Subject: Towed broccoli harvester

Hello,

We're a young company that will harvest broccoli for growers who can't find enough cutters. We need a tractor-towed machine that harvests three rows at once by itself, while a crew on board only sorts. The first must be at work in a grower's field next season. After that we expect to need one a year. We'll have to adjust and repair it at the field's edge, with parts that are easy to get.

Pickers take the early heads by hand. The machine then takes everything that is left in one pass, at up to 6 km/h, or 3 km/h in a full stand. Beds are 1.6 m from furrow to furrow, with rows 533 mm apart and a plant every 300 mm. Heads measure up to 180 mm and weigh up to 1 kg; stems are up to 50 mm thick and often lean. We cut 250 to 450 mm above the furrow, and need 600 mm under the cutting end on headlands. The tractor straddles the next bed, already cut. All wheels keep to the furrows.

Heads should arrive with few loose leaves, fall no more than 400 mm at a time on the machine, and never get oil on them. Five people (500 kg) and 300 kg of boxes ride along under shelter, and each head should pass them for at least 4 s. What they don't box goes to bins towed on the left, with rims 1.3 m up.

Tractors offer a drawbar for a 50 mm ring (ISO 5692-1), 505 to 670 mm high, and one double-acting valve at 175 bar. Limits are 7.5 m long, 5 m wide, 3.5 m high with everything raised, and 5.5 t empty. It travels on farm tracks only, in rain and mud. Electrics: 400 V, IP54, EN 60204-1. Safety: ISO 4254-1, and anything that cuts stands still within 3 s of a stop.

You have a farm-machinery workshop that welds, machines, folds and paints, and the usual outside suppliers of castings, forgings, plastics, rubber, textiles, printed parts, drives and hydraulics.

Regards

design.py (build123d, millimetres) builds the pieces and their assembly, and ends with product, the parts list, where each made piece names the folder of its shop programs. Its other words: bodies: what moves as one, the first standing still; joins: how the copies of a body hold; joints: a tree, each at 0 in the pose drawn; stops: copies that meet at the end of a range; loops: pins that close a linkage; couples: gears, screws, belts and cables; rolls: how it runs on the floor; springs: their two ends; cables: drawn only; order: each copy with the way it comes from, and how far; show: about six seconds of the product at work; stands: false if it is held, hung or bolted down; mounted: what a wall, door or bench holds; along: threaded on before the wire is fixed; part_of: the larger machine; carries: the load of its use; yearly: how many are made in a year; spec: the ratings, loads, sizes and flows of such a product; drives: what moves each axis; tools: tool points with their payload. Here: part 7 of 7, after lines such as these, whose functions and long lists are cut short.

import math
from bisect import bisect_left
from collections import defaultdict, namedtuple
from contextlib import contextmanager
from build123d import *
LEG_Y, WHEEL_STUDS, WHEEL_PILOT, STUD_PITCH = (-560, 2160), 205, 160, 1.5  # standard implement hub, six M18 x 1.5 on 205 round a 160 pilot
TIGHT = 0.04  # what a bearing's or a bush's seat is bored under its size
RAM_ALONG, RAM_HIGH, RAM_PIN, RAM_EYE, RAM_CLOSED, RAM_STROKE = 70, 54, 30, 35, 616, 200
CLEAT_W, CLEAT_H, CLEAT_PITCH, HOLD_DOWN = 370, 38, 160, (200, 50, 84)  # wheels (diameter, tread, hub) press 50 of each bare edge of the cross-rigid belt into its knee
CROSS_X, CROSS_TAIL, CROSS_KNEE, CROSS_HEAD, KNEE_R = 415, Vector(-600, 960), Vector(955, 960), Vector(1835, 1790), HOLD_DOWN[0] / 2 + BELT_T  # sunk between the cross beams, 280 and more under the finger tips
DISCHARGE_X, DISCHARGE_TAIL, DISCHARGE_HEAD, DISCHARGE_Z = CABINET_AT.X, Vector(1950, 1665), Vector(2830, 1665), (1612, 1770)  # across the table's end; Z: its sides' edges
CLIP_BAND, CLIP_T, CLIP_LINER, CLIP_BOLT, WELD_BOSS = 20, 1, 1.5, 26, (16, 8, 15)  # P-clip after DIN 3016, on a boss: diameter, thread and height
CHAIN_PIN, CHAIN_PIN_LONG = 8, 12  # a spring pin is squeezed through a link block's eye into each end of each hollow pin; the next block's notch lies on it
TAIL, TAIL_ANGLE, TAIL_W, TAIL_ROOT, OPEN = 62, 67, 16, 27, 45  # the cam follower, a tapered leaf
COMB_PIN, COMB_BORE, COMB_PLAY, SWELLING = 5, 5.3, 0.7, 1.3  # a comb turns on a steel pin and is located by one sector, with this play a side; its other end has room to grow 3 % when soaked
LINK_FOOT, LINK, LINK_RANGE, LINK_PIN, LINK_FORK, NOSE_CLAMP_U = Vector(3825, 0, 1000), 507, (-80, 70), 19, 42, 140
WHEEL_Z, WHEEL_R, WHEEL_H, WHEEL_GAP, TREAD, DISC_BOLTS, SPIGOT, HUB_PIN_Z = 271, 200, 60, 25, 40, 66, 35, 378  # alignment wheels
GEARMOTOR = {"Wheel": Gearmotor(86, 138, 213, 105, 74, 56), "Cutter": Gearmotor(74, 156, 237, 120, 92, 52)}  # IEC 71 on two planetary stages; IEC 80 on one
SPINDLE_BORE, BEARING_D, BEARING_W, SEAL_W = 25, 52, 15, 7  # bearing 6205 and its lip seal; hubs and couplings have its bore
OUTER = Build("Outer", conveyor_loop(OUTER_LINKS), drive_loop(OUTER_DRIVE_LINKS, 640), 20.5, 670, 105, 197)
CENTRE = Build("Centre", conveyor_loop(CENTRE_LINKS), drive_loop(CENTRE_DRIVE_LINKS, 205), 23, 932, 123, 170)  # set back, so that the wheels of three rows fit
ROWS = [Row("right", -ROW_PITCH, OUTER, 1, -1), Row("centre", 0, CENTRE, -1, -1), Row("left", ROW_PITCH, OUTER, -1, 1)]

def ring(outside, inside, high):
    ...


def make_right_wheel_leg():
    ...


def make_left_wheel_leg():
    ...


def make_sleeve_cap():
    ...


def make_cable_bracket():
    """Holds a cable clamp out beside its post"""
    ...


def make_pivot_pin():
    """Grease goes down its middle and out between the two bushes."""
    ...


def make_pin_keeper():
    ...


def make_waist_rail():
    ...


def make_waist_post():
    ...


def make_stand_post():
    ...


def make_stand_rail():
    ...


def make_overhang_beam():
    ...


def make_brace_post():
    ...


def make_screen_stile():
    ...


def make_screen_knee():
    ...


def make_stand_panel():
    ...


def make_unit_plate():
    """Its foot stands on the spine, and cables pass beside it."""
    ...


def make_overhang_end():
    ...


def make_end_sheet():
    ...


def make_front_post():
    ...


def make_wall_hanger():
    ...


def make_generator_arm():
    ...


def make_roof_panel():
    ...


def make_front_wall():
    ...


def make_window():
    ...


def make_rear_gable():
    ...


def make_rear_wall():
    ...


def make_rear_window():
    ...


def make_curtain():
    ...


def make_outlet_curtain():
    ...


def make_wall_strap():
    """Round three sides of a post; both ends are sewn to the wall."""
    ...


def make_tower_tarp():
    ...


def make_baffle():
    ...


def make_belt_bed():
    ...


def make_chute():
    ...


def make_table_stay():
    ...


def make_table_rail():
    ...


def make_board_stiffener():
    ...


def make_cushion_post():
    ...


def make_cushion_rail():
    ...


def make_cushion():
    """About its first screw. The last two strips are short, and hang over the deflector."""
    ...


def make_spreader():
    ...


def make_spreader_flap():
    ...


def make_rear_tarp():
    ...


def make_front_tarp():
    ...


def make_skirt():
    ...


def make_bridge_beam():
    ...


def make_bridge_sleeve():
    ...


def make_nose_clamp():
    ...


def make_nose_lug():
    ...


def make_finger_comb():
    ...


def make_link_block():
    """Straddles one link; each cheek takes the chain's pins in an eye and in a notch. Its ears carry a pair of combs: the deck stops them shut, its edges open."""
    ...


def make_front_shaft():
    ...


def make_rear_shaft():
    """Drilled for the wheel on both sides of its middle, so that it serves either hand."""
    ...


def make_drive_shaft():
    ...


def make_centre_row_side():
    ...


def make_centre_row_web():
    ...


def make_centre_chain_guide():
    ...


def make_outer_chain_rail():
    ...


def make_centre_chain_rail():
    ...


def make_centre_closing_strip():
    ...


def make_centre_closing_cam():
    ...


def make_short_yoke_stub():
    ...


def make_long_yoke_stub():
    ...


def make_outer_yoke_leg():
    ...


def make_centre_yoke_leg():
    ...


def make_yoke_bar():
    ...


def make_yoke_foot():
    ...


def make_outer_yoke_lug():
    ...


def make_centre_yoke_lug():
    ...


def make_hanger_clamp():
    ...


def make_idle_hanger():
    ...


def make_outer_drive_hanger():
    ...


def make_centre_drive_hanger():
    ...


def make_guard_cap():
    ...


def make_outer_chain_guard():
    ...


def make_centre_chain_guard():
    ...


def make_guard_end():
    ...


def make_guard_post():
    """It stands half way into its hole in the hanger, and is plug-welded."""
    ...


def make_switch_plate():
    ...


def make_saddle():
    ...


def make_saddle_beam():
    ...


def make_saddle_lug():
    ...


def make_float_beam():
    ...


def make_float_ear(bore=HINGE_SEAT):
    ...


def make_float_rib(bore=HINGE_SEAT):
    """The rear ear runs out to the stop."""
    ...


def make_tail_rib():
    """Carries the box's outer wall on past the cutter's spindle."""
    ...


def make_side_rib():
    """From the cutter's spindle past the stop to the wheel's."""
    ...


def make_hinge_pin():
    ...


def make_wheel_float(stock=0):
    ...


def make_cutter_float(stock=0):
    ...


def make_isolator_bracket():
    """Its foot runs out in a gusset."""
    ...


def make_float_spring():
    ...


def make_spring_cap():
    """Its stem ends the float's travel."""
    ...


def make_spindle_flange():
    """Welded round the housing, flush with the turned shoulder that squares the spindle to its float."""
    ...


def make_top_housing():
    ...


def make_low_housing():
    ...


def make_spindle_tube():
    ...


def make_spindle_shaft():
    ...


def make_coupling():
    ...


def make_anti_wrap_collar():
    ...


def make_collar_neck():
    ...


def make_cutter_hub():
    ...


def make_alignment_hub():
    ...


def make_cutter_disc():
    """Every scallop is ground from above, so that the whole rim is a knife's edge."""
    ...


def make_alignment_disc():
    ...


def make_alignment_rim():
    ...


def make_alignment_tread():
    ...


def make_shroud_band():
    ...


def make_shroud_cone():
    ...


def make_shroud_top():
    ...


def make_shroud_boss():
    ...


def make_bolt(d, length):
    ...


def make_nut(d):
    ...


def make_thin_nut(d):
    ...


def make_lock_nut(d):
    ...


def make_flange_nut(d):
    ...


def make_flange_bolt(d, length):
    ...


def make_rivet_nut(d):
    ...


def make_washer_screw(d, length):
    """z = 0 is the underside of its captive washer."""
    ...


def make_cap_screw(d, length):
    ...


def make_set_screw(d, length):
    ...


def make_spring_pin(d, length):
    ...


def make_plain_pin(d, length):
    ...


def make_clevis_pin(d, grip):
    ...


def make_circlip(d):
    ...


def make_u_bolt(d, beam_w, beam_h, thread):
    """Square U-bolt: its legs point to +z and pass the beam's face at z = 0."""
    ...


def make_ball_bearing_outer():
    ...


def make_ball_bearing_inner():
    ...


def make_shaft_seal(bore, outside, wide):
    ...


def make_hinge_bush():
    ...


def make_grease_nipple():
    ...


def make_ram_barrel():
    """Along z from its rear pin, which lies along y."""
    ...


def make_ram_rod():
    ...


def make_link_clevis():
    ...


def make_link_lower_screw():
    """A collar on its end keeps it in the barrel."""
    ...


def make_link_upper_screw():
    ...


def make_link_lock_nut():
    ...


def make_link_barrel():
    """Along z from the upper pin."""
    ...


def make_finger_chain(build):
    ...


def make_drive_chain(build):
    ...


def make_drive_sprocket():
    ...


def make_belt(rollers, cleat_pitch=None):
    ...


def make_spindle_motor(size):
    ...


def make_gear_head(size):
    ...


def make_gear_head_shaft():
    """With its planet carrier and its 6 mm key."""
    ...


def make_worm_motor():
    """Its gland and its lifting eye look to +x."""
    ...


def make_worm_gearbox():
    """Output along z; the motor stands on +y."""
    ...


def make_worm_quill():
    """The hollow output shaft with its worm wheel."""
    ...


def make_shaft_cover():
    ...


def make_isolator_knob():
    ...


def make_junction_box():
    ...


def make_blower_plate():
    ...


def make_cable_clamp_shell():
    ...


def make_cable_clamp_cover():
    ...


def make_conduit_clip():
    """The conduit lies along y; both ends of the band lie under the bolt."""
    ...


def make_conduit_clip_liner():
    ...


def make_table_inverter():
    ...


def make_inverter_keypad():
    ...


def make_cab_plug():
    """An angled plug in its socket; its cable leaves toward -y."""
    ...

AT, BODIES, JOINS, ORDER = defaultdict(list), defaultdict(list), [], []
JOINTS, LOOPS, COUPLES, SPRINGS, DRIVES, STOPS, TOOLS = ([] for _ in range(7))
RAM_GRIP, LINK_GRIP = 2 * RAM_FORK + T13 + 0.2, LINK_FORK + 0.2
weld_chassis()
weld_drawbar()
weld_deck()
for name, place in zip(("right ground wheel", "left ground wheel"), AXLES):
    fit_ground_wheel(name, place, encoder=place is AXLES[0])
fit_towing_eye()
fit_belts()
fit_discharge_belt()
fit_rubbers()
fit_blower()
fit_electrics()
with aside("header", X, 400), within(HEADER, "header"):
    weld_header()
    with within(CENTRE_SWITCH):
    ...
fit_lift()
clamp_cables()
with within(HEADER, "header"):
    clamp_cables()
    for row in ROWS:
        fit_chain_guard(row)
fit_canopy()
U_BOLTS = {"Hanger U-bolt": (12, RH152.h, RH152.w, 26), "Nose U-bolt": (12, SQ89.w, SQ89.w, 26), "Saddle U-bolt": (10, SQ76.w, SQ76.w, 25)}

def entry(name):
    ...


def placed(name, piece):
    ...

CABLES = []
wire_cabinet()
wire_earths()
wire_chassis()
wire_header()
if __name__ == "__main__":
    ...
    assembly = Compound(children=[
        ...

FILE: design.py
        *placed("Front shaft", make_front_shaft()),  # Front shaft
        *placed("Spring pin 8x60", make_spring_pin(8, 60)),  # Spring pin 8x60
        *placed("Outer finger chain", make_finger_chain(OUTER)),  # Outer finger chain
        *placed("Yoke bar", make_yoke_bar()),  # Yoke bar
        *placed("Outer yoke leg", make_outer_yoke_leg()),  # Outer yoke leg
        *placed("Short yoke stub", make_short_yoke_stub()),  # Short yoke stub
        *placed("Yoke foot", make_yoke_foot()),  # Yoke foot
        *placed("Long yoke stub", make_long_yoke_stub()),  # Long yoke stub
        *placed("Outer yoke lug", make_outer_yoke_lug()),  # Outer yoke lug
        *placed("Bolt M10x25", make_bolt(10, 25)),  # Bolt M10x25
        *placed("Link block", make_link_block()),  # Link block
        *placed("Finger comb", make_finger_comb()),  # Finger comb
        *placed("Chain pin", make_plain_pin(CHAIN_PIN, CHAIN_PIN_LONG)),  # Chain pin
        *placed("Outer chain rail", make_outer_chain_rail()),  # Outer chain rail
        *placed("Hanger clamp", make_hanger_clamp()),  # Hanger clamp
        *placed("Outer drive hanger", make_outer_drive_hanger()),  # Outer drive hanger
        *placed("Idle hanger", make_idle_hanger()),  # Idle hanger
        *placed("Worm gearbox", make_worm_gearbox()),  # Worm gearbox
        *placed("Worm quill", make_worm_quill()),  # Worm quill
        *placed("Shaft cover", make_shaft_cover()),  # Shaft cover
        *placed("Worm motor", make_worm_motor()),  # Worm motor
        *placed("Flange bolt M8x25", make_flange_bolt(8, 25)),  # Flange bolt M8x25
        *placed("Switch plate", make_switch_plate()),  # Switch plate
        *placed("Rear shaft", make_rear_shaft()),  # Rear shaft
        *placed("Drive sprocket", make_drive_sprocket()),  # Drive sprocket
        *placed("Drive shaft", make_drive_shaft()),  # Drive shaft
        *placed("Outer drive chain", make_drive_chain(OUTER)),  # Outer drive chain
        *placed("Outer chain guard", make_outer_chain_guard()),  # Outer chain guard
        *placed("Guard end", make_guard_end()),  # Guard end
        *placed("Guard post", make_guard_post()),  # Guard post
        *placed("Guard cap", make_guard_cap()),  # Guard cap
        *placed("Flange bolt M6x12", make_flange_bolt(6, 12)),  # Flange bolt M6x12
        *placed("Hanger U-bolt", make_u_bolt(*U_BOLTS["Hanger U-bolt"])),  # Hanger U-bolt
        *placed("Nose clamp", make_nose_clamp()),  # Nose clamp
        *placed("Nose lug", make_nose_lug()),  # Nose lug
        *placed("Nose U-bolt", make_u_bolt(*U_BOLTS["Nose U-bolt"])),  # Nose U-bolt
        *placed("Link lower screw", make_link_lower_screw()),  # Link lower screw
        *placed("Link barrel", make_link_barrel()),  # Link barrel
        *placed("Link clevis", make_link_clevis()),  # Link clevis
        *placed("Link upper screw", make_link_upper_screw()),  # Link upper screw
        *placed("Link lock nut", make_link_lock_nut()),  # Link lock nut
        *placed("Clevis pin 19", make_clevis_pin(LINK_PIN, LINK_GRIP)),  # Clevis pin 19
        *placed("Circlip 19", make_circlip(19)),  # Circlip 19
        *placed("Centre row side", make_centre_row_side()),  # Centre row side
        *placed("Centre row web", make_centre_row_web()),  # Centre row web
        *placed("Centre chain guide", make_centre_chain_guide()),  # Centre chain guide
        *placed("Centre closing cam", make_centre_closing_cam()),  # Centre closing cam
        *placed("Centre closing strip", make_centre_closing_strip()),  # Centre closing strip
        *placed("Centre finger chain", make_finger_chain(CENTRE)),  # Centre finger chain
        *placed("Centre yoke leg", make_centre_yoke_leg()),  # Centre yoke leg
        *placed("Centre yoke lug", make_centre_yoke_lug()),  # Centre yoke lug
        *placed("Centre chain rail", make_centre_chain_rail()),  # Centre chain rail
        *placed("Centre drive hanger", make_centre_drive_hanger()),  # Centre drive hanger
        *placed("Centre drive chain", make_drive_chain(CENTRE)),  # Centre drive chain
        *placed("Centre chain guard", make_centre_chain_guard()),  # Centre chain guard
        *placed("Bridge beam", make_bridge_beam()),  # Bridge beam
        *placed("Bridge sleeve", make_bridge_sleeve()),  # Bridge sleeve
        *placed("Sleeve cap", make_sleeve_cap()),  # Sleeve cap
        *placed("Saddle", make_saddle()),  # Saddle
        *placed("Saddle beam", make_saddle_beam()),  # Saddle beam
        *placed("Saddle lug", make_saddle_lug()),  # Saddle lug
        *placed("Saddle U-bolt", make_u_bolt(*U_BOLTS["Saddle U-bolt"])),  # Saddle U-bolt
        *placed("Flange nut M10", make_flange_nut(10)),  # Flange nut M10
        *placed("Bolt M12x140", make_bolt(12, 140)),  # Bolt M12x140
        *placed("Nut M12", make_nut(12)),  # Nut M12
        *placed("Cutter float", make_cutter_float()),  # Cutter float
        *placed("Float ear", make_float_ear()),  # Float ear
        *placed("Float beam", make_float_beam()),  # Float beam
        *placed("Float rib", make_float_rib()),  # Float rib
        *placed("Tail rib", make_tail_rib()),  # Tail rib
        *placed("Side rib", make_side_rib()),  # Side rib
        *placed("Isolator bracket", make_isolator_bracket()),  # Isolator bracket
        *placed("Hinge bush", make_hinge_bush()),  # Hinge bush
        *placed("Hinge pin", make_hinge_pin()),  # Hinge pin
        *placed("Set screw M6x10", make_set_screw(6, 10)),  # Set screw M6x10
        *placed("Float spring", make_float_spring()),  # Float spring
        *placed("Spring cap", make_spring_cap()),  # Spring cap
        *placed("Lock nut M12", make_lock_nut(12)),  # Lock nut M12
        *placed("Top housing", make_top_housing()),  # Top housing
        *placed("Spindle flange", make_spindle_flange()),  # Spindle flange
        *placed("Spindle tube", make_spindle_tube()),  # Spindle tube
        *placed("Low housing", make_low_housing()),  # Low housing
        *placed("Spindle bearing outer", make_ball_bearing_outer()),  # Spindle bearing outer
        *placed("Spindle bearing inner", make_ball_bearing_inner()),  # Spindle bearing inner
        *placed("Spindle seal", make_shaft_seal(SPIGOT, BEARING_D + 2 * TIGHT, SEAL_W)),  # Spindle seal
        *placed("Spindle shaft", make_spindle_shaft()),  # Spindle shaft
        *placed("Coupling", make_coupling()),  # Coupling
        *placed("Spring pin 8x40", make_spring_pin(8, 40)),  # Spring pin 8x40
        *placed("Wheel gear head", make_gear_head(GEARMOTOR["Wheel"])),  # Wheel gear head
        *placed("Wheel motor shaft", make_gear_head_shaft()),  # Wheel motor shaft
        *placed("Wheel motor", make_spindle_motor(GEARMOTOR["Wheel"])),  # Wheel motor
        *placed("Flange bolt M8x40", make_flange_bolt(8, 40)),  # Flange bolt M8x40
        *placed("Anti-wrap collar", make_anti_wrap_collar()),  # Anti-wrap collar
        *placed("Cutter gear head", make_gear_head(GEARMOTOR["Cutter"])),  # Cutter gear head
        *placed("Cutter motor shaft", make_gear_head_shaft()),  # Cutter motor shaft
        *placed("Cutter motor", make_spindle_motor(GEARMOTOR["Cutter"])),  # Cutter motor
        *placed("Wheel float", make_wheel_float()),  # Wheel float
        *placed("Thin nut M10", make_thin_nut(10)),  # Thin nut M10
        *placed("Junction box", make_junction_box()),  # Junction box
        *placed("Shroud boss", make_shroud_boss()),  # Shroud boss
        *placed("Shroud top", make_shroud_top()),  # Shroud top
        *placed("Shroud band", make_shroud_band()),  # Shroud band
        *placed("Set screw M10x12", make_set_screw(10, 12)),  # Set screw M10x12
        *placed("Cutter hub", make_cutter_hub()),  # Cutter hub
        *placed("Cutter disc", make_cutter_disc()),  # Cutter disc
        *placed("Flange bolt M8x16", make_flange_bolt(8, 16)),  # Flange bolt M8x16
        *placed("Alignment hub", make_alignment_hub()),  # Alignment hub
        *placed("Alignment disc", make_alignment_disc()),  # Alignment disc
        *placed("Alignment rim", make_alignment_rim()),  # Alignment rim
        *placed("Alignment tread", make_alignment_tread()),  # Alignment tread
        *placed("Rivet nut M5", make_rivet_nut(5)),  # Rivet nut M5
        *placed("Rear tarp", make_rear_tarp()),  # Rear tarp
        *placed("Washer screw M5x12", make_washer_screw(5, 12)),  # Washer screw M5x12
        *placed("Front tarp", make_front_tarp()),  # Front tarp
        *placed("Skirt", make_skirt()),  # Skirt
        *placed("Washer screw M6x14", make_washer_screw(6, 14)),  # Washer screw M6x14
        *placed("Pivot pin", make_pivot_pin()),  # Pivot pin
        *placed("Pin keeper", make_pin_keeper()),  # Pin keeper
        *placed("Bolt M12x20", make_bolt(12, 20)),  # Bolt M12x20
        *placed("Grease nipple", make_grease_nipple()),  # Grease nipple
        *placed("Ram barrel", make_ram_barrel()),  # Ram barrel
        *placed("Ram rod", make_ram_rod()),  # Ram rod
        *placed("Clevis pin 30", make_clevis_pin(RAM_PIN, RAM_GRIP)),  # Clevis pin 30
        *placed("Circlip 30", make_circlip(30)),  # Circlip 30
        *placed("Curtain", make_curtain()),  # Curtain
        *placed("Outlet curtain", make_outlet_curtain()),  # Outlet curtain
        *placed("Washer screw M5x16", make_washer_screw(5, 16)),  # Washer screw M5x16
        *placed("Baffle", make_baffle()),  # Baffle
        *placed("Rear wall", make_rear_wall()),  # Rear wall
        *placed("Roof panel", make_roof_panel()),  # Roof panel
        *placed("Rear gable", make_rear_gable()),  # Rear gable
        *placed("Front wall", make_front_wall()),  # Front wall
        *placed("Window", make_window()),  # Window
        *placed("Wall strap", make_wall_strap()),  # Wall strap
        *placed("Tower tarp", make_tower_tarp()),  # Tower tarp
        *placed("Comb pin", make_plain_pin(COMB_PIN, 48)),  # Comb pin
        *placed("Shroud cone", make_shroud_cone()),  # Shroud cone
        *placed("Blower plate", make_blower_plate()),  # Blower plate
        *placed("Collar neck", make_collar_neck()),  # Collar neck
        *placed("Right wheel leg", make_right_wheel_leg()),  # Right wheel leg
        *placed("Left wheel leg", make_left_wheel_leg()),  # Left wheel leg
        *placed("Waist rail", make_waist_rail()),  # Waist rail
        *placed("Waist post", make_waist_post()),  # Waist post
        *placed("Stand post", make_stand_post()),  # Stand post
        *placed("Stand rail", make_stand_rail()),  # Stand rail
        *placed("Overhang beam", make_overhang_beam()),  # Overhang beam
        *placed("Brace post", make_brace_post()),  # Brace post
        *placed("Screen stile", make_screen_stile()),  # Screen stile
        *placed("Screen knee", make_screen_knee()),  # Screen knee
        *placed("Front post", make_front_post()),  # Front post
        *placed("Wall hanger", make_wall_hanger()),  # Wall hanger
        *placed("Stand panel", make_stand_panel()),  # Stand panel
        *placed("Unit plate", make_unit_plate()),  # Unit plate
        *placed("Overhang end", make_overhang_end()),  # Overhang end
        *placed("End sheet", make_end_sheet()),  # End sheet
        *placed("Rear window", make_rear_window()),  # Rear window
        *placed("Generator arm", make_generator_arm()),  # Generator arm
        *placed("Belt bed", make_belt_bed()),  # Belt bed
        *placed("Chute", make_chute()),  # Chute
        *placed("Table stay", make_table_stay()),  # Table stay
        *placed("Table rail", make_table_rail()),  # Table rail
        *placed("Board stiffener", make_board_stiffener()),  # Board stiffener
        *placed("Cushion post", make_cushion_post()),  # Cushion post
        *placed("Cushion rail", make_cushion_rail()),  # Cushion rail
        *placed("Cushion", make_cushion()),  # Cushion
        *placed("Spreader", make_spreader()),  # Spreader
        *placed("Spreader flap", make_spreader_flap()),  # Spreader flap
        *placed("Cross belt", make_belt([CROSS_TAIL, CROSS_KNEE, CROSS_HEAD], CLEAT_PITCH)),  # Cross belt
        *placed("Discharge belt", make_belt([DISCHARGE_TAIL, DISCHARGE_HEAD])),  # Discharge belt
        *placed("Table inverter", make_table_inverter()),  # Table inverter
        *placed("Inverter keypad", make_inverter_keypad()),  # Inverter keypad
        *placed("Cab plug", make_cab_plug()),  # Cab plug
        *placed("Main switch knob", make_isolator_knob()),  # Main switch knob
        *placed("Bolt M8x70", make_bolt(8, 70)),  # Bolt M8x70
        *placed("Cable bracket", make_cable_bracket()),  # Cable bracket
        *placed("Cable clamp shell", make_cable_clamp_shell()),  # Cable clamp shell
        *placed("Cable clamp cover", make_cable_clamp_cover()),  # Cable clamp cover
        *placed("Cap screw M6x40", make_cap_screw(6, 40)),  # Cap screw M6x40
        *placed("Weld boss", ring(*WELD_BOSS)),  # Weld boss
        *placed("Conduit clip", make_conduit_clip()),  # Conduit clip
        *placed("Conduit clip liner", make_conduit_clip_liner()),  # Conduit clip liner
    ])


def cutting(seconds):
    moves = {axis["joint"]: round(axis["speed"] * seconds * SHOW_PACE) for axis in DRIVES if axis["joint"] != "header"}
    return {**moves, "roll": round(GROUND_SPEED * seconds * SHOW_PACE)}


GROUND_SPEED, SHOW_PACE = 1670, 0.25  # mm/s: 6 km/h
FLOATS = [f"{row.name} {side} float" for row in ROWS for side in ("right", "left")]
FINGERS = [f"{row.name} fingers" for row in ROWS]

product = {
    "name": "Trailed three-row broccoli harvester",
    "yearly": 1,
    "pieces": {name: entry(name) for name in AT},
    "bodies": {"chassis": BODIES["chassis"], **BODIES},
    "joins": JOINS,
    "joints": JOINTS,
    "stops": STOPS,
    "loops": LOOPS,
    "couples": COUPLES,
    "springs": SPRINGS,
    "drives": DRIVES,
    "tools": TOOLS,
    "cables": CABLES,
    "order": ORDER,
    "rolls": {"along": [1, 0, 0], "wheels": [["right ground wheel", "Tyre-1"], ["left ground wheel", "Tyre-2"]]},
    "stands": False,
    "mounted": ["Towing eye-1"],  # on the tractor's drawbar
    "part_of": "tractor and harvester",
    "carries": [{"on": ["Far floor-1"], "newtons": 5000}, {"on": ["Box deck-1"], "newtons": 3000}],  # a crew of five; full boxes
    "spec": {
        "grams": 4_000_000,
        "size": [6450, 4325, 2935],
        "volts": 400,
        "watts": 21300,  # drawn, for 16.6 kW at the shafts
        "ip": 54,  # of the cabinet, the switches and the motors; the open generator is IP23
        "mates": [["Rim-1", f"PCD {WHEEL_STUDS}"], ["Rim-2", f"PCD {WHEEL_STUDS}"]],
    },
    "show": [
        {"move": {"header": 15}, "seconds": 1},
        {"move": {"header": 0}, "seconds": 1},
        {"move": {**cutting(2), **dict.fromkeys(FLOATS, 0.6), **dict.fromkeys(FINGERS, OPEN)}, "seconds": 2, "steady": True},
        {"move": {**cutting(4), **dict.fromkeys(FLOATS + FINGERS, 0)}, "seconds": 2, "steady": True},
    ],
}
